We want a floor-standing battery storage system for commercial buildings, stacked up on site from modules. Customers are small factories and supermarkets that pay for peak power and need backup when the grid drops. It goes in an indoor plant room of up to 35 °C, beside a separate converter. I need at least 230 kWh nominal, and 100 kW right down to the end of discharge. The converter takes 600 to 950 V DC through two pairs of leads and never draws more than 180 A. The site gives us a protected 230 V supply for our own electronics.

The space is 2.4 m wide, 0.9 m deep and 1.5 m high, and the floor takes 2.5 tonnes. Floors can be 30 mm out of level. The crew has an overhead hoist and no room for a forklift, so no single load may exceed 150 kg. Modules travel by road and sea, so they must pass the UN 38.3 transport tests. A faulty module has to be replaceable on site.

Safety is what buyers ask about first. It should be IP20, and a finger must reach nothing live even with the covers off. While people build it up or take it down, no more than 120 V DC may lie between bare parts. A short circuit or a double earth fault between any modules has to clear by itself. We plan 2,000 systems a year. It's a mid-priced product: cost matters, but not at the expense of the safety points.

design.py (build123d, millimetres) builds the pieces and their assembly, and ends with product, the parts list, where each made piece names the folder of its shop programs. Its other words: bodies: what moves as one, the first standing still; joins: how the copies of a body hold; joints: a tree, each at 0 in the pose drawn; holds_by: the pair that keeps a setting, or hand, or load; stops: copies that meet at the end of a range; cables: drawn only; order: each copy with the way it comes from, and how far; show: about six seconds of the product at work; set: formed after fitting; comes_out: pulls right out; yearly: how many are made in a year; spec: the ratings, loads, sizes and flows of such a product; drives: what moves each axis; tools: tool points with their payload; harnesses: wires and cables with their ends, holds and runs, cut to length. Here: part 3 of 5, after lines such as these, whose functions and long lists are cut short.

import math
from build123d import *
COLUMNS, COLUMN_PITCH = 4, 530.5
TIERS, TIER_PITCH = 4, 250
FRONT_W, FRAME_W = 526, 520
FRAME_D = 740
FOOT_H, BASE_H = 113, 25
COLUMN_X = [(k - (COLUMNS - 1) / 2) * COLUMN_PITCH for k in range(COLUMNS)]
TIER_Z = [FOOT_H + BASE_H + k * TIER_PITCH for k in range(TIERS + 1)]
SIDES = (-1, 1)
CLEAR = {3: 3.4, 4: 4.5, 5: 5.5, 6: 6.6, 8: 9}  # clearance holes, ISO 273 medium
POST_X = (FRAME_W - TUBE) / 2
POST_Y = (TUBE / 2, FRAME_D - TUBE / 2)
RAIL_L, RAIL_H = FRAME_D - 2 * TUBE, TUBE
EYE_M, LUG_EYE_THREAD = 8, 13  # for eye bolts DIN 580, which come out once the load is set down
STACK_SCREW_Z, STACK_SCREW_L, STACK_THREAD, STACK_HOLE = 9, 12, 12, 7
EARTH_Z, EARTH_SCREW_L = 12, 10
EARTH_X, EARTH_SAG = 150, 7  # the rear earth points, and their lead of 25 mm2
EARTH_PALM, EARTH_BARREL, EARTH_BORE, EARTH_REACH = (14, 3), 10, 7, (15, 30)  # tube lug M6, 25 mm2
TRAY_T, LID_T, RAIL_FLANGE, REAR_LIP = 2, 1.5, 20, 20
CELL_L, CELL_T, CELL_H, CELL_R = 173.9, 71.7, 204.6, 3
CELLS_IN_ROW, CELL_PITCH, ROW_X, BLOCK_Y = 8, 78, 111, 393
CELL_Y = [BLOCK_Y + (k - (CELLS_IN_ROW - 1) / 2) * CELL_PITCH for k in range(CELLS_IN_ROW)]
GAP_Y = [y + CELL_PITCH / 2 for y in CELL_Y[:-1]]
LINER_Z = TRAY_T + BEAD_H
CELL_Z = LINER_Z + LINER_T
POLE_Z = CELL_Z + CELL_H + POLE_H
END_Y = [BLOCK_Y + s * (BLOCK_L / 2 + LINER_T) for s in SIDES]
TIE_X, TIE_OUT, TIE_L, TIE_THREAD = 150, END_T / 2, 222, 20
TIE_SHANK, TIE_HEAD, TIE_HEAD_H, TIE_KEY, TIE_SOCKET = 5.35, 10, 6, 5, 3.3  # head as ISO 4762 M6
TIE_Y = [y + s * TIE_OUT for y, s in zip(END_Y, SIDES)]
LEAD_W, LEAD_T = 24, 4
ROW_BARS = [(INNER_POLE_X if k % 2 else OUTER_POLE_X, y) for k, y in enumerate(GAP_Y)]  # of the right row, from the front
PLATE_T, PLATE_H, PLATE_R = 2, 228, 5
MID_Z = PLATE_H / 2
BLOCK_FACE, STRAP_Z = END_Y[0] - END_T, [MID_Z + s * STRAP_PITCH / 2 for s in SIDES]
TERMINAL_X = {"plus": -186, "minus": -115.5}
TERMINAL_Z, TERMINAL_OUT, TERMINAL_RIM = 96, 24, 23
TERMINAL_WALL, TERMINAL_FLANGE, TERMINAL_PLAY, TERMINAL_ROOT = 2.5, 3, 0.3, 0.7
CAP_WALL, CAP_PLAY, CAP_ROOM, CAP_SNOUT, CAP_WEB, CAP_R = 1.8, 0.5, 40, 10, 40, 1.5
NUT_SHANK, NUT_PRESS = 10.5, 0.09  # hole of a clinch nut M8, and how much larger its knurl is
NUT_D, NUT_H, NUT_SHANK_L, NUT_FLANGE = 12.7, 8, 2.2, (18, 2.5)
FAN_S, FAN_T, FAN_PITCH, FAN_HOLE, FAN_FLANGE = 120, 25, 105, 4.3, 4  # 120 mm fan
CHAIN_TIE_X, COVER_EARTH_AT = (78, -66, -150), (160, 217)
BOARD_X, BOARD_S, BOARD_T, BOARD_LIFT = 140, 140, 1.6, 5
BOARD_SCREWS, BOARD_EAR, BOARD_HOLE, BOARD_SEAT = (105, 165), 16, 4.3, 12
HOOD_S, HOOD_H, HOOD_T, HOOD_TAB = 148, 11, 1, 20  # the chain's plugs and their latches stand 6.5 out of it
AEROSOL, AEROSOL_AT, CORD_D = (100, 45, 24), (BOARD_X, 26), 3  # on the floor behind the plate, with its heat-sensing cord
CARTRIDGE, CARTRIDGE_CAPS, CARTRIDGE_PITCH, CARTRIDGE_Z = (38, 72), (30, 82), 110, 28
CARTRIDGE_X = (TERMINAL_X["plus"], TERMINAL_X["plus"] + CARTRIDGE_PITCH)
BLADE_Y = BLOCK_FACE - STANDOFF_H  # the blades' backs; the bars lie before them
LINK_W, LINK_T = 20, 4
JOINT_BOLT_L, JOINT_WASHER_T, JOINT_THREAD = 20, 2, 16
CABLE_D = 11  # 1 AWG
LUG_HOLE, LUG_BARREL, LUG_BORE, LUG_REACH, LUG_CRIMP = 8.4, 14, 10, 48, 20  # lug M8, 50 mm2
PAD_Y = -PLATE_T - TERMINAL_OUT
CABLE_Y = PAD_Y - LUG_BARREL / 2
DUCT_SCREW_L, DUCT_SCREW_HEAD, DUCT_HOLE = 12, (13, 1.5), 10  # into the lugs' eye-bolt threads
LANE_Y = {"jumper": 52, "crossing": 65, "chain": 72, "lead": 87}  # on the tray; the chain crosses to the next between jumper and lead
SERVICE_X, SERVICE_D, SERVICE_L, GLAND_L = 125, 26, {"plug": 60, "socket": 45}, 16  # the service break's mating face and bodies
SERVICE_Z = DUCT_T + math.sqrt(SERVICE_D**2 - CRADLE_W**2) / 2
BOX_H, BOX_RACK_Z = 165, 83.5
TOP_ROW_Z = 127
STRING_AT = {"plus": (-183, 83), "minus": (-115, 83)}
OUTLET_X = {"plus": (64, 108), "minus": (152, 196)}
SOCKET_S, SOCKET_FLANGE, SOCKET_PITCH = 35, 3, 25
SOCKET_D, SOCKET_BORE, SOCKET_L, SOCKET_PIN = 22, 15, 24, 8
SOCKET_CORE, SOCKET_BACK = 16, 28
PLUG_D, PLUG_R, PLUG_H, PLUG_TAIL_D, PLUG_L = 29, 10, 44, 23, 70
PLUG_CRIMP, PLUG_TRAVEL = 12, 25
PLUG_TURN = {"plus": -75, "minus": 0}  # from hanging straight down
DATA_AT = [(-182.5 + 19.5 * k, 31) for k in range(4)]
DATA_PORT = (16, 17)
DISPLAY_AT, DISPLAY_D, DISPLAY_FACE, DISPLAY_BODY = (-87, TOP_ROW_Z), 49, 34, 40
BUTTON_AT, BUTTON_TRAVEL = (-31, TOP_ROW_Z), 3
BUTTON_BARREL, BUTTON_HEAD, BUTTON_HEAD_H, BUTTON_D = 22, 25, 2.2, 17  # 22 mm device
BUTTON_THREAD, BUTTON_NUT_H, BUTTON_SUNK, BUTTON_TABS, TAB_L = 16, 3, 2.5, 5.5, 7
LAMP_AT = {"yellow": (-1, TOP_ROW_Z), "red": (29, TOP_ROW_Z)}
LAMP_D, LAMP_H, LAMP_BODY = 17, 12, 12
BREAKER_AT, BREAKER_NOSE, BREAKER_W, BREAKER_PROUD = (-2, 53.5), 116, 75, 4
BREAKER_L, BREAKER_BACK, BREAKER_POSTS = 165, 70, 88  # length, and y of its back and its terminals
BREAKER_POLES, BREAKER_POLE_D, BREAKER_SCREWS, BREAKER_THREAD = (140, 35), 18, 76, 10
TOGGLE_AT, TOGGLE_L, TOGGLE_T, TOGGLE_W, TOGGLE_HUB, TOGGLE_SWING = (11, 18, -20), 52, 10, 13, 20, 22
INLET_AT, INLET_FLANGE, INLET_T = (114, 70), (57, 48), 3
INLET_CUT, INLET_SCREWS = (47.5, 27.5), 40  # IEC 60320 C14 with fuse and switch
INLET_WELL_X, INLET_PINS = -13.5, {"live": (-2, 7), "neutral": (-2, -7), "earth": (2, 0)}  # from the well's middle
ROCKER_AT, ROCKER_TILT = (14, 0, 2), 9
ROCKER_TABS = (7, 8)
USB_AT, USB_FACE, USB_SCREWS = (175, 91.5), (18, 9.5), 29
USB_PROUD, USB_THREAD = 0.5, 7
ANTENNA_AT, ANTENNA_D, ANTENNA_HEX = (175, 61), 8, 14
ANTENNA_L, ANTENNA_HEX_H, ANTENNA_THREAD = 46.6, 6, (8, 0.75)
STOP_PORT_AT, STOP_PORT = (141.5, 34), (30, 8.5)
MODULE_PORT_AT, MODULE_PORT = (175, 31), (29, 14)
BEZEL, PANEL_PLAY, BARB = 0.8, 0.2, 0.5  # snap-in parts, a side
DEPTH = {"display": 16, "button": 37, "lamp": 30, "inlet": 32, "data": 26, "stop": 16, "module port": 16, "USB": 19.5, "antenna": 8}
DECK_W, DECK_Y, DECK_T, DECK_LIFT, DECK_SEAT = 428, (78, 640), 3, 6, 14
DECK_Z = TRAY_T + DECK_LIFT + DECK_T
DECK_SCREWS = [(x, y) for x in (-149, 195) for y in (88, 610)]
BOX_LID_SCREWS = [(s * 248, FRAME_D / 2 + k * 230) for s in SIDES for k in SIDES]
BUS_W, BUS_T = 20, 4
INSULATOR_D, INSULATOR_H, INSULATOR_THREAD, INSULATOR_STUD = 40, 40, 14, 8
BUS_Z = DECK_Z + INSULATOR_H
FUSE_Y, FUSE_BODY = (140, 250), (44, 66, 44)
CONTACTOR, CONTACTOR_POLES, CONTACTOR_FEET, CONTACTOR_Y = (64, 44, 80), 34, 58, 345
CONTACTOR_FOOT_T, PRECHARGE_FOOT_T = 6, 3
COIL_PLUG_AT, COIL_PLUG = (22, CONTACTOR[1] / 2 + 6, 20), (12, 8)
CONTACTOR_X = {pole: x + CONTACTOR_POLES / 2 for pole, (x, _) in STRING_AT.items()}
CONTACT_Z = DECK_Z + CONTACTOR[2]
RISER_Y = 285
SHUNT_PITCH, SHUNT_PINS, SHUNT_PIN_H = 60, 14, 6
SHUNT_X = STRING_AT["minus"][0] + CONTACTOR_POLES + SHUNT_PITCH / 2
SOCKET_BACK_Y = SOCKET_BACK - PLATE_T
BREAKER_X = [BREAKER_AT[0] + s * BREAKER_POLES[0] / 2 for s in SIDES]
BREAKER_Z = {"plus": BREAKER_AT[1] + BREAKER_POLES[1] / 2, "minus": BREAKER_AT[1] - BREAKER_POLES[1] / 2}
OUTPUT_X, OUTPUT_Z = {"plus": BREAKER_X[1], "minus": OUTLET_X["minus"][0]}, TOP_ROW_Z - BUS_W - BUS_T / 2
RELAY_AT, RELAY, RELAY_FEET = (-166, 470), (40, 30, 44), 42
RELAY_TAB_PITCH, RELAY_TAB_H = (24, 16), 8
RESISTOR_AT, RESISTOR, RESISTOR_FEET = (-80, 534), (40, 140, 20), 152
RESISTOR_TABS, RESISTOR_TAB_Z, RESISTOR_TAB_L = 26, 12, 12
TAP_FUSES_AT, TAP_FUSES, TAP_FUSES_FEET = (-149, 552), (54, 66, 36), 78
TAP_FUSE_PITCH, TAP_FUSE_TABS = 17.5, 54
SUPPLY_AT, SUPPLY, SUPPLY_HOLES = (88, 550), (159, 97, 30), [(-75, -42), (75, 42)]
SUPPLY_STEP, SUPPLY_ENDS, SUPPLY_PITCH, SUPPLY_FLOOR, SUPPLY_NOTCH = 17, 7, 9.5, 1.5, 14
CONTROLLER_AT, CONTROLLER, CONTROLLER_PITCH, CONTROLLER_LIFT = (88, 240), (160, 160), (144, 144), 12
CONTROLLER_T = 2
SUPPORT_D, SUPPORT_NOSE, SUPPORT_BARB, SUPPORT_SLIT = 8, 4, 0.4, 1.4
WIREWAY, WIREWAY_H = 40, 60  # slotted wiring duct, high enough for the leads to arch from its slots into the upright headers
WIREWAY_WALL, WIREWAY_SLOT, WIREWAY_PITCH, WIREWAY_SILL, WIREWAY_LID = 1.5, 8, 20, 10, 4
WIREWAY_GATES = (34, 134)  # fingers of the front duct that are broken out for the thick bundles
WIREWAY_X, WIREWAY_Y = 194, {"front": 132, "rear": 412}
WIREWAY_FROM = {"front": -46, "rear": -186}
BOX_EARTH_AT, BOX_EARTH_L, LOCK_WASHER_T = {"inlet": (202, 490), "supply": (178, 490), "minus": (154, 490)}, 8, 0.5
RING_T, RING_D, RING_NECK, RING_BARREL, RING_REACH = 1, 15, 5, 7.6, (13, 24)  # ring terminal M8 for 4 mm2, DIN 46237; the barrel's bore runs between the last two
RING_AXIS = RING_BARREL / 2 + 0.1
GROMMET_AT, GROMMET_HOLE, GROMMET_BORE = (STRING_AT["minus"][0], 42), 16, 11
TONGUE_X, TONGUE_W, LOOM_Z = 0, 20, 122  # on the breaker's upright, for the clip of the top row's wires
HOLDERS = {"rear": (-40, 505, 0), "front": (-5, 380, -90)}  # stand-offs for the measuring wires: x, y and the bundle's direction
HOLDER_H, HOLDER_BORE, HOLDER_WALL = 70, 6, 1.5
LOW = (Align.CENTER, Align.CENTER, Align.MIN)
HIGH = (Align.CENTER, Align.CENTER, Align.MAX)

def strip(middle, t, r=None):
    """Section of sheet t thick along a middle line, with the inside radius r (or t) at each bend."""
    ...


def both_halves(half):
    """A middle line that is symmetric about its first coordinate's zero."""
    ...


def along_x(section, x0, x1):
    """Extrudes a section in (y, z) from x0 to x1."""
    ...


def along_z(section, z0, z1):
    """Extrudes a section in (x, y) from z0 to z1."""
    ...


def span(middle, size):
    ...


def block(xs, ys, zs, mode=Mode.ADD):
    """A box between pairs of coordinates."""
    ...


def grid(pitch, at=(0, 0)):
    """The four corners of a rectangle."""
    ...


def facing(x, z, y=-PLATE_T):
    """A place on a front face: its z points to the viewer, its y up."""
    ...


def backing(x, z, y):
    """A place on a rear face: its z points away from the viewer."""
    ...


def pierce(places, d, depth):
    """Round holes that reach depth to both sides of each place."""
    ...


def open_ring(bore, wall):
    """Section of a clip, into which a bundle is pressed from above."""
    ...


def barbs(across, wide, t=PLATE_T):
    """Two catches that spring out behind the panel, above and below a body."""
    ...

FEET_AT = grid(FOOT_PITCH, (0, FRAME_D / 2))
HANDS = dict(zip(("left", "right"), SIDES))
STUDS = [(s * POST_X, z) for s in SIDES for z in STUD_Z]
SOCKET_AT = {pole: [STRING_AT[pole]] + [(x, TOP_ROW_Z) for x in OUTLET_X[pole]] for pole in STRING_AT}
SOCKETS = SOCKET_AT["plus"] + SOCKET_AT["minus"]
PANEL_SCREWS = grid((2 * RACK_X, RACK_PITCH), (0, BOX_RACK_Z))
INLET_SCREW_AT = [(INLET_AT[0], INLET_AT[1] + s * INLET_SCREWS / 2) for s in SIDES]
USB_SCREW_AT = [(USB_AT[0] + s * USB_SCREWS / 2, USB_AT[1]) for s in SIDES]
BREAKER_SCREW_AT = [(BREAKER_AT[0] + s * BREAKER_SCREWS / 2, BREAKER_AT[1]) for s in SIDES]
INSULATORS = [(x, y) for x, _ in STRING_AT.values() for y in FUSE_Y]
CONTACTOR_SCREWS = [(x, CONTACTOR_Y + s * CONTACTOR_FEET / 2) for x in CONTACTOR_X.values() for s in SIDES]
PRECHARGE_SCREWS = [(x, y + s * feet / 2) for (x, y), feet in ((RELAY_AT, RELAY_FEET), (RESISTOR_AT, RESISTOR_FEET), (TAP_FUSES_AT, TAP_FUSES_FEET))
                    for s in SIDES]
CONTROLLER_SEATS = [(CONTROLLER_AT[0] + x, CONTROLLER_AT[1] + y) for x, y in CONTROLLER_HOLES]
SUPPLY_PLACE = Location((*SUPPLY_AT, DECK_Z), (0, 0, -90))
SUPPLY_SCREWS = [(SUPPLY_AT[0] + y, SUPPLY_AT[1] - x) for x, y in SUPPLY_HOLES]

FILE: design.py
def make_riser_bar():
    """From a fuse up to its contactor."""
    low, high = BUS_Z + BUS_T / 2, CONTACT_Z + BUS_T / 2
    with BuildPart() as bar:
        along_x(strip([(FUSE_Y[1] - BUS_W / 2, low), (RISER_Y, low), (RISER_Y, high), (CONTACTOR_Y + BUS_W / 2, high)], BUS_T), *span(0, BUS_W))
        pierce([(0, FUSE_Y[1], low), (0, CONTACTOR_Y, high)], CLEAR[8], BUS_T)
    return bar.part


def make_plus_breaker_bar():
    """From the positive contactor forward between the fuses to the breaker's upper pole."""
    x, y, z = STRING_AT["plus"][0] + CONTACTOR_POLES, BREAKER_POSTS + BUS_T / 2, CONTACT_Z + BUS_T / 2
    across = BREAKER_POSTS + 2.5 * BUS_T + BUS_W / 2
    with BuildPart() as bar:
        along_z(strip([(x, CONTACTOR_Y + BUS_W / 2), (x, across), (BREAKER_X[0], across)], BUS_W, BUS_T), *span(z, BUS_T))
        along_x(strip([(across + BUS_W / 2, z), (y, z), (y, BREAKER_Z["plus"] - BUS_W / 2)], BUS_T), *span(BREAKER_X[0], BUS_W))
        pierce([Location((x, CONTACTOR_Y, z)), facing(BREAKER_X[0], BREAKER_Z["plus"], y)], CLEAR[8], BUS_T)
    return bar.part


def make_minus_breaker_bar():
    """From the shunt to the breaker's lower pole."""
    x, y, z, low = SHUNT_X + SHUNT_PITCH / 2, BREAKER_POSTS + BUS_T / 2, CONTACT_Z - BUS_T / 2, BREAKER_Z["minus"]
    with BuildPart() as bar:
        along_x(strip([(CONTACTOR_Y + BUS_W / 2 + 2, z), (y, z), (y, low - BUS_W / 2)], BUS_T), *span(x, BUS_W))
        block((BREAKER_X[0] - BUS_W / 2, x), span(y, BUS_T), span(low, BUS_W))
        pierce([(x, CONTACTOR_Y, z)], NUT_SHANK, BUS_T)
        pierce([facing(BREAKER_X[0], low, y)], CLEAR[8], BUS_T)
    return bar.part


def output_bar(pole):
    """From a pole of the breaker, up and forward to that pole's two outlets."""
    back, front, low = BREAKER_POSTS + BUS_T / 2, SOCKET_BACK_Y + BUS_T / 2, BREAKER_Z[pole]
    x, over = OUTPUT_X[pole], OUTPUT_Z
    first, last = OUTLET_X[pole]
    with BuildPart() as bar:
        along_x(strip([(back, low - BUS_W / 2), (back, over), (front, over), (front, TOP_ROW_Z + BUS_W / 2)], BUS_T), *span(x, BUS_W))
        block((BREAKER_X[1] - BUS_W / 2, x), span(back, BUS_T), span(low, BUS_W))
        block((first - BUS_W / 2, last + BUS_W / 2), span(front, BUS_T), span(TOP_ROW_Z, BUS_W))
        pierce([facing(BREAKER_X[1], low, back), facing(first, TOP_ROW_Z, front), facing(last, TOP_ROW_Z, front)], CLEAR[8], BUS_T)
    return bar.part


def make_plus_output_bar():
    return output_bar("plus")


def make_minus_output_bar():
    return output_bar("minus")


# Bought parts on the panel: z = 0 is the panel's face


def make_socket():
    with BuildPart() as socket:
        with BuildSketch():
            RectangleRounded(SOCKET_S, SOCKET_S, 3)
        extrude(amount=SOCKET_FLANGE)
        Cylinder(SOCKET_D / 2, 2 * SOCKET_L)
        with Locations((0, 0, SOCKET_FLANGE)):
            Cylinder(SOCKET_BORE / 2, SOCKET_L, align=LOW, mode=Mode.SUBTRACT)
        Cylinder(SOCKET_CORE / 2, SOCKET_L, align=HIGH, mode=Mode.SUBTRACT)
        pierce([(0, 0)], SOCKET_PIN, SOCKET_L)
        pierce(grid((SOCKET_PITCH, SOCKET_PITCH)), CLEAR[3], SOCKET_FLANGE)
    return socket.part


def make_socket_contact():
    """The insulating cap that keeps a finger off its tip is drawn with it"""
    with BuildPart() as contact:
        Cylinder(SOCKET_PIN / 2, SOCKET_L - 3, align=LOW)
        chamfer(contact.edges().sort_by(Axis.Z)[-1], 1)
        Cylinder(SOCKET_CORE / 2, SOCKET_BACK, align=HIGH)
        pierce([(0, 0, -SOCKET_BACK)], 8, JOINT_THREAD)
    return contact.part


def plug_mouth():
    with BuildSketch() as mouth:
        Circle(SOCKET_D / 2 + 0.1)
        Circle(SOCKET_BORE / 2 - 0.2, mode=Mode.SUBTRACT)
        Circle(SOCKET_PIN / 2 - 0.02)  # the sprung sleeve grips the pin
    extrude(mouth.sketch, SOCKET_L, mode=Mode.SUBTRACT)


def make_plug():
    """Elbow plug; its cable leaves toward -y."""
    axis, skirt = -CABLE_Y - PLATE_T, 2 * SOCKET_FLANGE
    with BuildPart() as plug:
        block(span(0, PLUG_D - 2), (-23, 0), span(axis, PLUG_TAIL_D + 1))
        fillet(plug.edges().filter_by(Axis.Y), 6)
        with BuildSketch(Plane.XY.offset(skirt)):
            RectangleRounded(PLUG_D, PLUG_D, PLUG_R)
        extrude(amount=PLUG_H - skirt)
        chamfer(plug.edges().group_by(Axis.Z)[-1], 0.8)
        with Locations(facing(0, axis, -PLUG_L)):
            Cylinder(PLUG_TAIL_D / 2 - 0.5, PLUG_L - 20, align=HIGH)
            Cylinder(PLUG_TAIL_D / 2, GLAND_L, align=HIGH)  # gland nut
            Cylinder(CABLE_D / 2, PLUG_CRIMP, align=HIGH, mode=Mode.SUBTRACT)
        with BuildSketch(Plane.XY.offset(axis)):  # latch button
            with Locations((0, -28)):
                RectangleRounded(8, 7, 2)
        extrude(amount=PLUG_H - axis)
        plug_mouth()
    return plug.part


def make_breaker():
    x, y, z = TOGGLE_AT
    back, posts = -BREAKER_BACK - PLATE_T, -BREAKER_POSTS - PLATE_T
    swing = math.radians(TOGGLE_SWING)
    root = TOGGLE_T / 2 / math.cos(swing)
    with BuildPart() as case:
        block(span(0, BREAKER_L), span(0, BREAKER_W), (back, -2 * PLATE_T))
        block(span(0, BREAKER_NOSE), span(0, BREAKER_W), (back, BREAKER_PROUD))
        fillet(case.edges().filter_by(Axis.Z), 1)
        with BuildSketch(Plane.XY.offset(BREAKER_PROUD)):  # raised surround of the handle
            with Locations((x - 3, y - 1)):
                RectangleRounded(48, 36, 1.5)
        extrude(amount=5)
        with BuildSketch(Plane.XY.offset(BREAKER_PROUD)):  # wells of the case's own screws
            with Locations(*grid((BREAKER_NOSE - 15, BREAKER_W - 7))):
                SlotOverall(10, 5)
        extrude(amount=-6, mode=Mode.SUBTRACT)
        with BuildSketch(Plane.XZ.offset(-y)):  # the handle's room, whose ends stop it
            with Locations((x, z)):
                Circle(TOGGLE_HUB / 2 + 0.1)
                Polygon(*both_halves([(root, 0), (root + TOGGLE_L * math.tan(swing), TOGGLE_L)]), align=None)
        extrude(amount=TOGGLE_W / 2 + 0.2, both=True, mode=Mode.SUBTRACT)
        with Locations(*[(*at, back) for at in grid(BREAKER_POLES)]):  # collars of the rear terminals
            Cylinder(BREAKER_POLE_D / 2 + 3, back - posts - 4, align=HIGH)
            Cylinder(BREAKER_POLE_D / 2, back - posts, align=HIGH, mode=Mode.SUBTRACT)
        pierce([(s * BREAKER_SCREWS / 2, 0, back) for s in SIDES], 5, BREAKER_THREAD)
    return case.part


def make_breaker_terminals():
    ends = [(*at, -BREAKER_POSTS - PLATE_T) for at in grid(BREAKER_POLES)]
    with BuildPart() as terminals:
        with Locations(*ends):
            Cylinder(BREAKER_POLE_D / 2, BREAKER_POSTS - BREAKER_BACK, align=LOW)
        pierce(ends, 8, JOINT_THREAD)
    return terminals.part


def make_breaker_handle():
    with BuildPart() as handle:
        Box(TOGGLE_T, TOGGLE_W, TOGGLE_L, align=LOW)
        fillet(handle.edges().group_by(Axis.Z)[-1], 2)
        Cylinder(TOGGLE_HUB / 2, TOGGLE_W, rotation=(90, 0, 0))
    return handle.part


def make_display():
    with BuildPart() as display:
        Cylinder(DISPLAY_D / 2, 2, align=LOW)
        chamfer(display.edges().sort_by(Axis.Z)[-1], 0.8)
        Cylinder(DISPLAY_BODY / 2, DEPTH["display"], align=HIGH)
        Cylinder(DISPLAY_FACE / 2, 2, align=LOW, mode=Mode.SUBTRACT)
        barbs(DISPLAY_BODY, 4)
        with Locations((0, 0, -DEPTH["display"])):  # socket JST ZH, 4 poles
            Box(7.7, 3.6, 3, align=LOW, mode=Mode.SUBTRACT)
    return display.part


def make_display_glass():
    with BuildPart() as glass:
        Cylinder(DISPLAY_FACE / 2, 1.5, align=LOW)
    return glass.part


def make_start_switch():
    with BuildPart() as body:
        Cylinder(BUTTON_HEAD / 2, BUTTON_HEAD_H, align=LOW)
        chamfer(body.edges().sort_by(Axis.Z)[-1], 0.8)
        Cylinder(BUTTON_BARREL / 2, BUTTON_THREAD, align=HIGH)
        Cylinder(BUTTON_BARREL / 2 - 1, DEPTH["button"] - TAB_L, align=HIGH)
        with Locations(*[(i * BUTTON_TABS, j * BUTTON_TABS, -DEPTH["button"]) for i, j in ((-1, 0), (0, 0), (1, 0), (0, -1), (0, 1))]):  # solder tabs
            Box(0.5, 2.8, TAB_L, align=LOW)
        with Locations((0, 0, BUTTON_HEAD_H - BUTTON_SUNK - BUTTON_TRAVEL)):
            Cylinder(BUTTON_D / 2 + 0.1, 9, align=LOW, mode=Mode.SUBTRACT)
    return body.part


def make_start_button():
    with BuildPart() as button:
        with Locations((0, 0, BUTTON_HEAD_H - BUTTON_SUNK)):
            Cylinder(BUTTON_D / 2, BUTTON_SUNK + 0.3, align=LOW)
        chamfer(button.edges().sort_by(Axis.Z)[-1], 0.25)
    return button.part


def make_start_switch_nut():
    with BuildPart() as nut:
        with BuildSketch(Plane.XY.offset(-PLATE_T)):
            RegularPolygon(BUTTON_HEAD / 2, 6, major_radius=False)
            Circle(BUTTON_BARREL / 2, mode=Mode.SUBTRACT)
        extrude(amount=-BUTTON_NUT_H)
    return nut.part


def make_lamp():
    with BuildPart() as lamp:
        Cylinder(LAMP_D / 2, LAMP_H, align=LOW)
        fillet(lamp.edges().sort_by(Axis.Z)[-1], 5)
        Cylinder(LAMP_BODY / 2, DEPTH["lamp"] - TAB_L, align=HIGH)
        barbs(LAMP_BODY, 2)
        with Locations(*[(s * LAMP_BODY / 4, 0, -DEPTH["lamp"]) for s in SIDES]):  # tabs
            Box(0.5, 2.8, TAB_L, align=LOW)
    return lamp.part


def port_body(face, depth):
    """Bezel, body and catches of a snap-in connector."""
    wide, high = (size - 2 * BEZEL for size in face)
    Box(*face, 1, align=LOW)
    Box(wide, high, depth, align=HIGH)
    barbs(high, wide / 2)


def make_data_port():
    with BuildPart() as port:
        port_body(DATA_PORT, DEPTH["data"])
        with BuildSketch(Plane.XY.offset(1)):  # RJ45
            with Locations((0, 1.5)):
                Rectangle(11.9, 6.9)
            with Locations((0, -2.5)):
                Rectangle(6.3, 2)
                Rectangle(4.1, 5)
        extrude(amount=-15, mode=Mode.SUBTRACT)
    return port.part


def pin_port(face, depth, pitch, columns, rows):
    with BuildPart() as port:
        port_body(face, depth)
        with Locations((0, 0, -8)):
            Box(face[0] - 4, face[1] - 4, 9, align=LOW, mode=Mode.SUBTRACT)
            with GridLocations(pitch, pitch, columns, rows):
                Box(0.8, 0.8, 6, align=LOW)
    return port.part


def make_stop_port():
    return pin_port(STOP_PORT, DEPTH["stop"], 3.81, 6, 1)


def make_module_port():
    return pin_port(MODULE_PORT, DEPTH["module port"], 3, 6, 2)


def make_usb_port():
    with BuildPart() as port:
        with BuildSketch(Plane.XY.offset(-PLATE_T)):
            SlotOverall(USB_SCREWS + 9, 10)
        extrude(amount=-8)
        with BuildSketch(Plane.XY.offset(USB_PROUD)):
            RectangleRounded(*USB_FACE, 1)
        extrude(amount=-DEPTH["USB"] - USB_PROUD)
        with BuildSketch(Plane.XY.offset(USB_PROUD)):  # USB-A
            Rectangle(12.5, 5.1)
            with Locations((0, 1)):
                Rectangle(11.1, 1.8, mode=Mode.SUBTRACT)
        extrude(amount=-9, mode=Mode.SUBTRACT)
        pierce([(s * USB_SCREWS / 2, 0, -PLATE_T) for s in SIDES], 3, USB_THREAD)
    return port.part


def make_antenna():
    with BuildPart() as antenna:
        with BuildSketch():
            RegularPolygon(ANTENNA_HEX / 2, 6, major_radius=False)
        extrude(amount=ANTENNA_HEX_H)
        Cone(ANTENNA_D / 2 + 1, ANTENNA_D / 2, ANTENNA_L, align=LOW)
        fillet(antenna.edges().sort_by(Axis.Z)[-1], 2.5)
        Cylinder(ANTENNA_THREAD[0] / 2, DEPTH["antenna"], align=HIGH)
    return antenna.part


def make_mains_inlet():
    wide, high = (size / 2 for size in INLET_FLANGE)
    pins = [(INLET_WELL_X + x, y) for x, y in INLET_PINS.values()]
    with BuildPart() as inlet:
        with BuildSketch() as flange:
            Polygon((wide, -15), (wide, 15), (0, high + 0.5), (-wide, 15), (-wide, -15), (0, -high - 0.5), align=None)
            fillet(flange.vertices(), 4)
        extrude(amount=INLET_T)
        with BuildSketch():
            RectangleRounded(*(size - 0.4 for size in INLET_CUT), 2.3)
        extrude(amount=TAB_L - DEPTH["inlet"])
        with BuildSketch(Plane.XY.offset(INLET_T)):  # IEC 60320 C14
            with Locations((INLET_WELL_X, 0)):
                Polygon((-8.3, -12.3), (3.3, -12.3), (8.3, -7.3), (8.3, 7.3), (3.3, 12.3), (-8.3, 12.3), align=None)
        extrude(amount=-16.5, mode=Mode.SUBTRACT)
        with Locations(*[(*at, INLET_T - 17) for at in pins]):
            Box(4, 2, 15.5, align=LOW)
        with Locations(*[(*at, -DEPTH["inlet"]) for at in pins + grid(ROCKER_TABS, ROCKER_AT)]):  # tabs
            Box(4.8, 0.8, TAB_L, align=LOW)
        with Locations((ROCKER_AT[0], 0, INLET_T)):  # the rocker's well
            Box(13, 19.2, 18, mode=Mode.SUBTRACT)
        with BuildSketch(Plane.XY.offset(INLET_T)):  # seam of the fuse drawer
            Rectangle(8, 24)
            Rectangle(7, 23, mode=Mode.SUBTRACT)
        extrude(amount=-1.5, mode=Mode.SUBTRACT)
        with Locations(*[(0, s * INLET_SCREWS / 2, INLET_T) for s in SIDES]):
            CounterSinkHole(CLEAR[3] / 2, 1.12 * 3, counter_sink_angle=90)
    return inlet.part


def make_mains_rocker():
    with BuildPart() as rocker:
        with BuildSketch(Plane.YZ):
            Polygon((-8.2, -3), (8.2, -3), (8.8, 3.2), (0, 1.8), (-8.8, 3.2), align=None)
        extrude(amount=6.3, both=True)
    return rocker.part


# Bought parts on the deck: each stands on z = 0


def make_insulator(d, high, deep):
    with BuildPart() as insulator:
        Cylinder(0.4 * d, high, align=LOW)
        with BuildSketch(Plane.XY.offset(0.3 * high)):
            RegularPolygon(d / 2, 8)
        extrude(amount=0.4 * high)
        Cylinder(8 / 2, INSULATOR_STUD, align=HIGH)
        pierce([(0, 0, high)], 8, deep)
    return insulator.part


def make_board_support():
    """Snaps into deck and controller, and keeps the pins at string potential 10 from all earthed metal."""
    neck, barb, r = BOARD_HOLE / 2 - 0.05, BOARD_HOLE / 2 + SUPPORT_BARB, SUPPORT_D / 2
    low, high = -DECK_T, CONTROLLER_LIFT + CONTROLLER_T
    with BuildPart() as support:
        with BuildSketch(Plane.XZ):
            Polygon((0, low - SUPPORT_NOSE), (neck / 2, low - SUPPORT_NOSE), (barb, low), (neck, low), (neck, 0), (r, 0), (r, CONTROLLER_LIFT),
                    (neck, CONTROLLER_LIFT), (neck, high), (barb, high), (neck / 2, high + SUPPORT_NOSE), (0, high + SUPPORT_NOSE), align=None)
        revolve(axis=Axis.Z)
        for ends in ((low - SUPPORT_NOSE, 0), (CONTROLLER_LIFT - CONTROLLER_T, high + SUPPORT_NOSE)):
            block(span(0, SUPPORT_SLIT), span(0, SUPPORT_D), ends, Mode.SUBTRACT)
    return support.part


def make_wire_holder(high, bore):
    """Snaps into the deck, and holds a bundle along x clear of it."""
    neck, barb, r = BOARD_HOLE / 2 - 0.05, BOARD_HOLE / 2 + SUPPORT_BARB, SUPPORT_D / 2
    low, top = -DECK_T, high - bore / 2 - 0.3
    with BuildPart() as holder:
        with BuildSketch(Plane.XZ):
            Polygon((0, low - SUPPORT_NOSE), (neck / 2, low - SUPPORT_NOSE), (barb, low), (neck, low), (neck, 0), (2 * r, 0), (2 * r, HOLDER_WALL),
                    (r, 2 * HOLDER_WALL), (neck, top), (0, top), align=None)
        revolve(axis=Axis.Z)
        block(span(0, SUPPORT_SLIT), span(0, SUPPORT_D), (low - SUPPORT_NOSE, 0), Mode.SUBTRACT)
        along_x(Pos(0, high) * open_ring(bore, HOLDER_WALL), *span(0, SUPPORT_D))
    return holder.part


def make_fuse():
    """z = 0 is the underside of its blades."""
    pitch = FUSE_Y[1] - FUSE_Y[0]
    with BuildPart() as fuse:
        with Locations((0, 0, BUS_T / 2)):
            Box(*FUSE_BODY)
        fillet(fuse.edges().filter_by(Axis.Y), 5)
        Box(BUS_W, pitch + BUS_W + 2, BUS_T, align=LOW)
        pierce([(0, s * pitch / 2) for s in SIDES], CLEAR[8], BUS_T)
    return fuse.part


def footed(size, feet, m, foot_t):
    """A case with a screwed foot before and behind it."""
    with BuildPart() as case:
        Box(*size, align=LOW)
        fillet(case.edges().filter_by(Axis.Z), 4)
        with BuildSketch():
            RectangleRounded(4 * m, feet + 3 * m, m)
        extrude(amount=foot_t)
        pierce([(0, s * feet / 2) for s in SIDES], CLEAR[m], foot_t)
    return case.part


def make_contactor():
    wide, deep, high = CONTACTOR
    poles = [(s * CONTACTOR_POLES / 2, 0, high) for s in SIDES]
    with BuildPart() as contactor:
        add(footed((wide, deep, high - 4), CONTACTOR_FEET, 5, CONTACTOR_FOOT_T))
        with Locations(*poles):
            Cylinder(8, 4, align=HIGH)
        with Locations((0, 0, high - 4)):  # barrier between the poles
            Box(3, deep, 16, align=LOW)
        pierce(poles, 8, JOINT_THREAD)
        block(span(COIL_PLUG_AT[0], COIL_PLUG[0]), (0, COIL_PLUG_AT[1]), span(COIL_PLUG_AT[2], COIL_PLUG[1]))
        with Locations(COIL_PLUG_AT):  # the coil's socket, JST XH, 2 poles
            Box(7.5, 2 * 5, 5.9, mode=Mode.SUBTRACT)
    return contactor.part


def make_shunt():
    with BuildPart() as shunt:
        Box(SHUNT_PITCH + BUS_W, BUS_W, BUS_T, align=LOW)
        with Locations((0, 0, BUS_T)):
            Box(8, BUS_W, 2, mode=Mode.SUBTRACT)  # resistance element
            with GridLocations(SHUNT_PINS, 0, 2, 1):  # sense pins
                Cylinder(0.8, SHUNT_PIN_H, align=LOW)
        pierce([(s * SHUNT_PITCH / 2, 0) for s in SIDES], LUG_HOLE, BUS_T)
    return shunt.part


def make_precharge_relay():
    with BuildPart() as relay:
        add(footed(RELAY, RELAY_FEET, 4, PRECHARGE_FOOT_T))
        with Locations(*[(*at, RELAY[2]) for at in grid(RELAY_TAB_PITCH)]):  # contact and coil tabs
            Box(6.3, 0.8, RELAY_TAB_H, align=LOW)
    return relay.part


def make_tap_fuses():
    """A shut block with one fuse 10x38 for each tap on the bars."""
    with BuildPart() as holder:
        add(footed(TAP_FUSES, TAP_FUSES_FEET, 4, PRECHARGE_FOOT_T))
        with Locations((0, 0, TAP_FUSES[2])), GridLocations(TAP_FUSE_PITCH, 0, 3, 1):
            Box(TAP_FUSE_PITCH - 3, TAP_FUSE_TABS - 10, RELAY_TAB_H / 2, align=LOW)  # carriers
            with GridLocations(0, TAP_FUSE_TABS, 1, 2):
                Box(6.3, 0.8, RELAY_TAB_H, align=LOW)
    return holder.part


def make_precharge_resistor():
    with BuildPart() as resistor:
        add(footed(RESISTOR, RESISTOR_FEET, 4, PRECHARGE_FOOT_T))
        with Locations((0, 0, RESISTOR[2])):  # cooling grooves
            with GridLocations(6, 0, 5, 1):
                Box(2, RESISTOR[1], 3, mode=Mode.SUBTRACT)
    return resistor.part


def make_resistor_terminals():
    """Ceramic end cap, which keeps both tabs off the earthed case."""
    end = -RESISTOR[1] / 2
    with BuildPart() as cap:
        block(span(0, RESISTOR[0] - 8), (end - 1.5, end), (RESISTOR_TAB_Z - 5, RESISTOR_TAB_Z + 5))
        with Locations(*[facing(s * RESISTOR_TABS / 2, RESISTOR_TAB_Z, end) for s in SIDES]):
            Cylinder(3, 8, align=LOW)
            Box(4.8, 0.8, RESISTOR_TAB_L, align=LOW)
    return cap.part


WIREWAY_ENDS = {**{name: (x, WIREWAY_X - WIREWAY / 2) for name, x in WIREWAY_FROM.items()},
                "side": (WIREWAY_Y["front"] - WIREWAY / 2, WIREWAY_Y["rear"] + WIREWAY / 2)}


def wireway_slots(name):
    start, end = WIREWAY_ENDS[name]
    return [start + (k + 0.5) * WIREWAY_PITCH for k in range(round((end - start) / WIREWAY_PITCH))]

def make_wireway(name):
    """Slotted duct with its lid, along x from its start; fingers are broken out where the other two meet the side one."""
    start, end = WIREWAY_ENDS[name]
    t, slots = WIREWAY_WALL, (WIREWAY_SILL, WIREWAY_H - WIREWAY_LID)
    with BuildPart() as way:
        block((0, end - start), span(0, WIREWAY), (0, WIREWAY_H))
        block((0, end - start), span(0, WIREWAY - 2 * t), (t, WIREWAY_H - t), Mode.SUBTRACT)
        with Locations(*[(at - start, 0, sum(slots) / 2) for at in wireway_slots(name)]):
            Box(WIREWAY_SLOT, WIREWAY, slots[1] - slots[0], mode=Mode.SUBTRACT)
        for y in WIREWAY_Y.values() if name == "side" else ():
            block(span(y - start, WIREWAY - 2 * t), (0, WIREWAY), (t, slots[1]), Mode.SUBTRACT)
        for x in WIREWAY_GATES if name == "front" else ():
            block(span(x - start, WIREWAY_PITCH), span(0, WIREWAY), slots, Mode.SUBTRACT)
    return way.part


def supply_terminal(k):
    """Top of the supply's k-th screw: L, N, earth, two minus, two plus."""
    return (SUPPLY[0] - SUPPLY_STEP) / 2, 3 - SUPPLY[1] / 2 + (k + 0.5) * SUPPLY_PITCH, SUPPLY[2] - 10.5


def make_power_supply():
    long, wide, high = SUPPLY
    edge = long / 2 - SUPPLY_STEP
    with BuildPart() as supply:
        block((-long / 2, edge), span(0, wide), (0, high))
        with Locations(SUPPLY_HOLES[0]):  # both its screws are reached from above
            Box(SUPPLY_NOTCH, SUPPLY_NOTCH, high, align=LOW, mode=Mode.SUBTRACT)
        Box(long, wide, SUPPLY_FLOOR, align=LOW)
        block((edge, long / 2 - 2), (supply_terminal(-0.5)[1], supply_terminal(SUPPLY_ENDS - 0.5)[1]), (0, high - 13))
        for k in range(SUPPLY_ENDS + 1):
            block((edge, long / 2 - 2), span(supply_terminal(k - 0.5)[1], 1.5), (0, high - 5))
        with Locations(*[supply_terminal(k) for k in range(SUPPLY_ENDS)]):
            Cylinder(3.3, 2.5, align=HIGH)
        with Locations((-SUPPLY_STEP / 2, 0, high)):  # vents
            with GridLocations(8, 0, 14, 1):
                Box(4, wide - 20, 2, mode=Mode.SUBTRACT)
        pierce(SUPPLY_HOLES, CLEAR[3], SUPPLY_FLOOR)
    return supply.part


def make_grommet():
    with BuildPart() as grommet:
        with BuildSketch(Plane.XZ):
            r, bore = GROMMET_HOLE / 2, GROMMET_BORE / 2
            Polygon((bore, -1.5), (r + 1.5, -1.5), (r + 1.5, 0), (r, 0), (r, TRAY_T), (r + 1.5, TRAY_T),
                    (r + 1.5, TRAY_T + 1.5), (bore, TRAY_T + 1.5), align=None)
        revolve(axis=Axis.Z)
    return grommet.part


# Fasteners: the head bears on z = 0. Those without a spring washer come with a locking patch on the thread

PAN_HEAD = {3: (5.6, 2.4), 4: (8, 3.1), 5: (9.5, 3.7), 6: (12, 4.6)}  # ISO 7045


def make_pan_screw(m, length):
    d, k = PAN_HEAD[m]
    with BuildPart() as screw:
        Cylinder(d / 2, k, align=LOW)
        chamfer(screw.edges().sort_by(Axis.Z)[-1], k / 2)
        Cylinder(m / 2, length, align=HIGH)
        with BuildSketch(Plane.XY.offset(k)):
            for turn in (0, 90):
                Rectangle(0.9 * m, 0.22 * m, rotation=turn)
        extrude(amount=-0.6 * k, mode=Mode.SUBTRACT)
    return screw.part


def make_pan_screws(m, length, places):
    """The separate screws of one fastening, drawn and listed as one set"""
    screw = make_pan_screw(m, length)
    with BuildPart() as screws:
        with Locations(*places):
            add(screw)
    return screws.part


def make_earth_screw(m, length):
    r = PAN_HEAD[m][0] / 2
    with BuildPart() as screw:  # DIN 6900-4, with a captive serrated washer
        with BuildSketch():
            Circle(r)
            with PolarLocations(r, 11):
                Rectangle(1.8, 0.5, mode=Mode.SUBTRACT)
        extrude(amount=LOCK_WASHER_T)
        with Locations((0, 0, LOCK_WASHER_T)):
            add(make_pan_screw(m, length))
    return screw.part


def make_ring_terminal():
    """Its one wire leaves toward -y."""
    near, far = RING_REACH
    with BuildPart() as terminal:
        with BuildSketch():
            Circle(RING_D / 2)
            Rectangle(RING_NECK, near, align=(Align.CENTER, Align.MAX))
            Circle(LUG_HOLE / 2, mode=Mode.SUBTRACT)
        extrude(amount=RING_T)
        with Locations(facing(0, RING_AXIS, -far)):
            Cylinder(RING_BARREL / 2, far - near + 3, align=HIGH)
            Cylinder(RING_BARREL / 2 - 0.9, far - near, align=HIGH, mode=Mode.SUBTRACT)
    return terminal.part


def make_earth_lug():
    """Its lead leaves toward -y."""
    (wide, t), (near, far) = EARTH_PALM, EARTH_REACH
    with BuildPart() as lug:
        with BuildSketch():
            with Locations((0, wide / 2)):
                RectangleRounded(wide, wide / 2 + near, 4, align=(Align.CENTER, Align.MAX))
            Circle(6.4 / 2, mode=Mode.SUBTRACT)  # lug M6
        extrude(amount=t)
        with Locations(facing(0, EARTH_BARREL / 2 + 0.1, -far)):
            Cylinder(EARTH_BARREL / 2, far - near + 4, align=HIGH)
            Cylinder(EARTH_BORE / 2, far - near, align=HIGH, mode=Mode.SUBTRACT)
    return lug.part


def socket_screw(m, length, d, k, edge, key):
    with BuildPart() as screw:
        Cylinder(d / 2, k, align=LOW)
        chamfer(screw.edges().sort_by(Axis.Z)[-1], edge)
        Cylinder(m / 2, length, align=HIGH)
        with BuildSketch(Plane.XY.offset(k)):
            RegularPolygon(key / 2, 6, major_radius=False)
        extrude(amount=-0.6 * k, mode=Mode.SUBTRACT)
    return screw.part


def make_button_screw(m, length):
    d, k, key = {4: (7.6, 2.2, 2.5), 5: (9.5, 2.75, 3), 6: (10.5, 3.3, 4), 8: (14, 4.4, 5)}[m]  # ISO 7380
    return socket_screw(m, length, d, k, 0.8 * k, key)


def make_duct_screw():
    with BuildPart() as screw:
        add(socket_screw(EYE_M, DUCT_SCREW_L, *DUCT_SCREW_HEAD, 0.5, 4))
        with BuildSketch(Plane.XY.offset(DUCT_SCREW_HEAD[1])):  # the socket reaches down into the shank
            RegularPolygon(2, 6, major_radius=False)
        extrude(amount=-4, mode=Mode.SUBTRACT)
    return screw.part


def make_tie_bolt():
    """Longer than stock: a cap head, and M6 rolled on the end of a shank of the pitch diameter"""
    with BuildPart() as bolt:
        Cylinder(TIE_HEAD / 2, TIE_HEAD_H, align=LOW)
        Cylinder(TIE_SHANK / 2, TIE_L, align=HIGH)
        fillet(bolt.edges().filter_by(GeomType.CIRCLE).sort_by(Axis.Z)[1:], 0.3)
        with Locations((0, 0, -TIE_L)):
            Cylinder(6 / 2, TIE_THREAD, align=LOW)
        with BuildSketch(Plane.XY.offset(TIE_HEAD_H)):
            RegularPolygon(TIE_KEY / 2, 6, major_radius=False)
        extrude(amount=-TIE_SOCKET, mode=Mode.SUBTRACT)
    return bolt.part


def make_sunk_screw(m, length):
    with BuildPart() as screw:  # ISO 10642
        Cone(m / 2, 1.12 * m, 0.62 * m, align=HIGH)
        Cylinder(m / 2, length, align=HIGH)
        with BuildSketch():
            RegularPolygon(m / 3, 6, major_radius=False)
        extrude(amount=-m / 2, mode=Mode.SUBTRACT)
    return screw.part


def make_joint_bolt():
    """Its captive conical washer, drawn pressed flat, keeps a bar joint tight as it warms and cools."""
    with BuildPart() as bolt:  # DIN 6900-5 M8
        Cylinder(9, JOINT_WASHER_T, align=LOW)
        with BuildSketch(Plane.XY.offset(JOINT_WASHER_T)):
            RegularPolygon(6.5, 6, major_radius=False)
        extrude(amount=5.3)
        with BuildSketch(bolt.faces().sort_by(Axis.Z)[-1]):
            for turn in (0, 90):
                Rectangle(7.2, 1.6, rotation=turn)
        extrude(amount=-3.5, mode=Mode.SUBTRACT)
        Cylinder(4, JOINT_BOLT_L - JOINT_WASHER_T, align=HIGH)
    return bolt.part


def make_clinch_nut():
    """Its flange spreads the bolt's 6 kN over the soft bar; the knurl of its shank is drawn plain"""
    with BuildPart() as nut:
        Cylinder(NUT_FLANGE[0] / 2, NUT_FLANGE[1], align=LOW)
        Cylinder(NUT_D / 2, NUT_H, align=LOW)
        Cylinder((NUT_SHANK + NUT_PRESS) / 2, NUT_SHANK_L, align=HIGH)
        pierce([(0, 0)], 8, NUT_H)
    return nut.part


# Where the copies stand

HERE = [Location()]
MODULES = [Location((x, 0, z)) for x in COLUMN_X for z in TIER_Z[:-1]]  # column by column, from the bottom
BASES = [Location((x, 0, FOOT_H)) for x in COLUMN_X]
TOPS = [Location((x, 0, TIER_Z[-1])) for x in COLUMN_X]
BOX = TOPS[-1]
UP_POLE = ["plus", "minus"] * (COLUMNS // 2)  # in each column, the pole that is joined to what lies above
DOWN_POLE = UP_POLE[::-1]
# Stack screws hold two opposite corners, so that a tier tips over no edge. They go in from front and rear, and on the box from its free side
STACK_SCREWS = [facing(-POST_X, STACK_SCREW_Z), backing(POST_X, STACK_SCREW_Z, FRAME_D)]
BOX_STACK_SCREWS = [Location((FRAME_W / 2, POST_Y[0], STACK_SCREW_Z), (0, 90, 0)), backing(-POST_X, STACK_SCREW_Z, FRAME_D)]
BOARD_Y = -PLATE_T - BOARD_LIFT
CONTACTOR_STUDS = [x + s * CONTACTOR_POLES / 2 for x in CONTACTOR_X.values() for s in SIDES]
RELAY_TABS = [(*at, DECK_Z + RELAY[2] + RELAY_TAB_H) for at in grid(RELAY_TAB_PITCH, RELAY_AT)]
TAP_X = CONTACTOR_STUDS[:3]  # string plus, output plus, string minus
SERVICE_BREAK = TOPS[1] * Location((SERVICE_X, LANE_Y["jumper"], SERVICE_Z), (0, -90, 0))
EARTH_LUGS = [base * backing(-s * EARTH_X, EARTH_Z, FRAME_D) * Rot(0, 0, -90 * s) for pair in zip(BASES, BASES[1:]) for s, base in zip(SIDES, pair)]

IN_BASE = {
    "Base pan": HERE,
    **{f"{hand.title()} corner block": [Pos(s * POST_X, POST_Y[0], BASE_H), Location((-s * POST_X, POST_Y[1], BASE_H), (0, 0, 180))]
       for hand, s in HANDS.items()},
    "Levelling foot": [Pos(*at, -FOOT_H) for at in FEET_AT],
}
IN_MODULE = {
    "Tray": HERE,
    "Left post": [Pos(-POST_X, POST_Y[0])],
    "Right post": [Pos(POST_X, POST_Y[0])],
    "Rear post": [Pos(s * POST_X, POST_Y[1]) for s in SIDES],
    "Stacking lug": [Location((s * POST_X, y, TIER_PITCH), (0, 0, turn)) for y, turns in zip(POST_Y, ((270, 0), (180, 90))) for s, turn in zip(SIDES, turns)],
    "Cells": [Pos(0, BLOCK_Y, CELL_Z)],
    "Air spacer": [facing(0, CELL_Z + CELL_H / 2, y) for y in GAP_Y],
    "Liner": [Pos(0, BLOCK_Y, LINER_Z)],
    "Front end plate": [Location((0, END_Y[0], TRAY_T), (0, 0, 180))],
    "Rear end plate": [Pos(0, END_Y[1], TRAY_T)],
    "Strap": [Pos(0, BLOCK_Y, z) for z in STRAP_Z],
    "Top sheet": [Pos(0, BLOCK_Y, CELL_Z + CELL_H)],
    "Cell bar": [Location((s * x, y, POLE_Z), (0, 0, 90)) for s in SIDES for x, y in ROW_BARS],
    "Bridge bar": [Pos(0, CELL_Y[-1], POLE_Z)],
    "Plus lead bar": HERE,
    "Minus lead bar": HERE,
    "Fuse insulator": [facing(x, CARTRIDGE_Z, BLOCK_FACE) for x in CARTRIDGE_X],
    "Module fuse": [facing(sum(CARTRIDGE_X) / 2, CARTRIDGE_Z, BLADE_Y)],
    "Plus terminal bar": HERE,
    "Module fuse bolt": [facing(x, CARTRIDGE_Z, BLADE_Y - 2 * LEAD_T) for x in CARTRIDGE_X],
    "Terminal nut": [backing(x, TERMINAL_Z, PAD_Y + LEAD_T) for x in TERMINAL_X.values()],
    "Front plate": HERE,
    "Fan duct": [facing(0, MID_Z, 0)],
    "Plus terminal housing": [facing(TERMINAL_X["plus"], TERMINAL_Z)],
    "Minus terminal housing": [facing(TERMINAL_X["minus"], TERMINAL_Z)],
    "Housing screw": [facing(0, 0, -PLATE_T - TERMINAL_FLANGE)],
    "Cap screw": [facing(0, 0, -PLATE_T - TERMINAL_FLANGE - CAP_WALL)],
    "Cover earth screw": [facing(*COVER_EARTH_AT, -PLATE_T - RING_T)],
    "Fan frame": [backing(0, MID_Z, -PLATE_T - FAN_T)],
    "Fan rotor": [backing(0, MID_Z, -PLATE_T - FAN_T)],
    "Fan screw": [facing(0, 0, -PLATE_T - FAN_T)],
    "Monitor board": [facing(BOARD_X, MID_Z, BOARD_Y)],
    "Board hood": [facing(BOARD_X, MID_Z, BOARD_Y - BOARD_T)],
    "Hood screw": [facing(0, 0, BOARD_Y - BOARD_T - HOOD_T)],
    "Extinguisher": [Pos(*AEROSOL_AT, TRAY_T)],
    "Cover stud": [facing(*at) for at in STUDS],
    "Lid": HERE,
    "Tie bolt": [Pos(s * TIE_X, y, TIE_L) for s in SIDES for y in TIE_Y],
    "Stack screw": STACK_SCREWS,
    "Terminal bolt": [facing(x, TERMINAL_Z, PAD_Y - LINK_T) for x in TERMINAL_X.values()],
    "Cover": [Pos(0, -PLATE_T, MID_Z)],
}
IN_BOX = {
    "Box tray": HERE,
    "Box left post": IN_MODULE["Left post"],
    "Box right post": IN_MODULE["Right post"],
    "Box rear post": IN_MODULE["Rear post"],
    "Box rail": [Location((s * POST_X, FRAME_D / 2, RAIL_H / 2), (0, 0, 90 - 90 * s)) for s in SIDES],
    "Grommet": [Pos(*GROMMET_AT)],
    "Deck": HERE,
    "Deck screw": [Pos(*at, DECK_Z) for at in DECK_SCREWS],
    "Box earth screw": [Pos(*at, DECK_Z + RING_T) for at in BOX_EARTH_AT.values()],
    "Insulator": [Pos(*at, DECK_Z) for at in INSULATORS],
    "Breaker": [facing(*BREAKER_AT)],
    "Breaker terminals": [facing(*BREAKER_AT)],
    "Breaker handle": [facing(*BREAKER_AT) * Location(TOGGLE_AT, (0, -TOGGLE_SWING, 0))],
    "Breaker screw": [backing(*at, BREAKER_BACK + DECK_T) for at in BREAKER_SCREW_AT],
    "Contactor": [Pos(x, CONTACTOR_Y, DECK_Z) for x in CONTACTOR_X.values()],
    "Contactor screw": [Pos(*at, DECK_Z + CONTACTOR_FOOT_T) for at in CONTACTOR_SCREWS],
    "Precharge relay": [Pos(*RELAY_AT, DECK_Z)],
    "Precharge resistor": [Pos(*RESISTOR_AT, DECK_Z)],
    "Resistor terminals": [Pos(*RESISTOR_AT, DECK_Z)],
    "Tap fuses": [Pos(*TAP_FUSES_AT, DECK_Z)],
    "Precharge screw": [Pos(*at, DECK_Z + PRECHARGE_FOOT_T) for at in PRECHARGE_SCREWS],
    "Power supply": [SUPPLY_PLACE],
    "Supply screw": [Pos(*at, DECK_Z + SUPPLY_FLOOR) for at in SUPPLY_SCREWS],
    "Controller board": [Pos(*CONTROLLER_AT, DECK_Z + CONTROLLER_LIFT)],
    "Board support": [Pos(*at, DECK_Z) for at in CONTROLLER_SEATS],
    "Wire holder": [Location((x, y, DECK_Z), turn) for x, y, turn in HOLDERS.values()],
    "Loom clip": [facing(TONGUE_X, LOOM_Z, BREAKER_BACK)],
    "Input bar": [Pos(x, 0) for x, _ in STRING_AT.values()],
    "Riser bar": [Pos(x, 0) for x, _ in STRING_AT.values()],
    "Fuse": [Pos(x, sum(FUSE_Y) / 2, BUS_Z + BUS_T) for x, _ in STRING_AT.values()],
    "Fuse bolt": [Pos(*at, BUS_Z + 2 * BUS_T) for at in INSULATORS],
    "Plus breaker bar": HERE,
    "Minus breaker bar": HERE,
    "Shunt nut": [Location((SHUNT_X + SHUNT_PITCH / 2, CONTACTOR_Y, CONTACT_Z - BUS_T), (180, 0, 0))],
    "Shunt": [Pos(SHUNT_X, CONTACTOR_Y, CONTACT_Z)],
    "Plus output bar": HERE,
    "Minus output bar": HERE,
    "Tap terminal": [Location((x, CONTACTOR_Y, CONTACT_Z + BUS_T), (0, 0, 180)) for x in TAP_X],
    "Contactor bolt": [Pos(x, CONTACTOR_Y, CONTACT_Z + BUS_T + RING_T * (x in TAP_X)) for x in CONTACTOR_STUDS],
    "Shunt bolt": [Pos(SHUNT_X + SHUNT_PITCH / 2, CONTACTOR_Y, CONTACT_Z + BUS_T)],
    "Breaker bolt": [backing(x, z, BREAKER_POSTS + BUS_T) for x in BREAKER_X for z in BREAKER_Z.values()],
    "Socket bolt": [backing(*at, SOCKET_BACK_Y + BUS_T) for at in SOCKETS],
    **{f"{name.title()} wireway": [Pos(x, WIREWAY_Y[name], DECK_Z)] for name, x in WIREWAY_FROM.items()},
    "Side wireway": [Location((WIREWAY_X, WIREWAY_ENDS["side"][0], DECK_Z), (0, 0, 90))],
    "Panel": HERE,
    "Panel screw": [facing(*at) for at in PANEL_SCREWS],
    "Plus socket": [facing(*at) for at in SOCKET_AT["plus"]],
    "Minus socket": [facing(*at) for at in SOCKET_AT["minus"]],
    "Socket contact": [facing(*at) for at in SOCKETS],
    "Socket screw": [facing(*at, -PLATE_T - SOCKET_FLANGE) for at in SOCKETS],
    "Display": [facing(*DISPLAY_AT)],
    "Display glass": [facing(*DISPLAY_AT)],
    "Start switch": [facing(*BUTTON_AT)],
    "Start button": [facing(*BUTTON_AT)],
    "Start switch nut": [facing(*BUTTON_AT)],
    "Yellow lamp": [facing(*LAMP_AT["yellow"])],
    "Red lamp": [facing(*LAMP_AT["red"])],
    "Data port": [facing(*at) for at in DATA_AT],
    "Stop port": [facing(*STOP_PORT_AT)],
    "Module port": [facing(*MODULE_PORT_AT)],
    "USB port": [facing(*USB_AT)],
    "USB screw": [facing(*at) for at in USB_SCREW_AT],
    "Antenna": [facing(*ANTENNA_AT)],
    "Mains inlet": [facing(*INLET_AT)],
    "Mains rocker": [facing(*INLET_AT) * Location(ROCKER_AT, (ROCKER_TILT, 0, 0))],
    "Inlet screw": [facing(*at, -PLATE_T - INLET_T) for at in INLET_SCREW_AT],
    "Box lid": HERE,
    "Box lid screw": [Pos(*at, BOX_H) for at in BOX_LID_SCREWS],
    "Box stack screw": BOX_STACK_SCREWS,
    "Plus plug": [facing(*STRING_AT["plus"]) * Rot(0, 0, PLUG_TURN["plus"])],
    "Minus plug": [facing(*STRING_AT["minus"]) * Rot(0, 0, PLUG_TURN["minus"])],
}
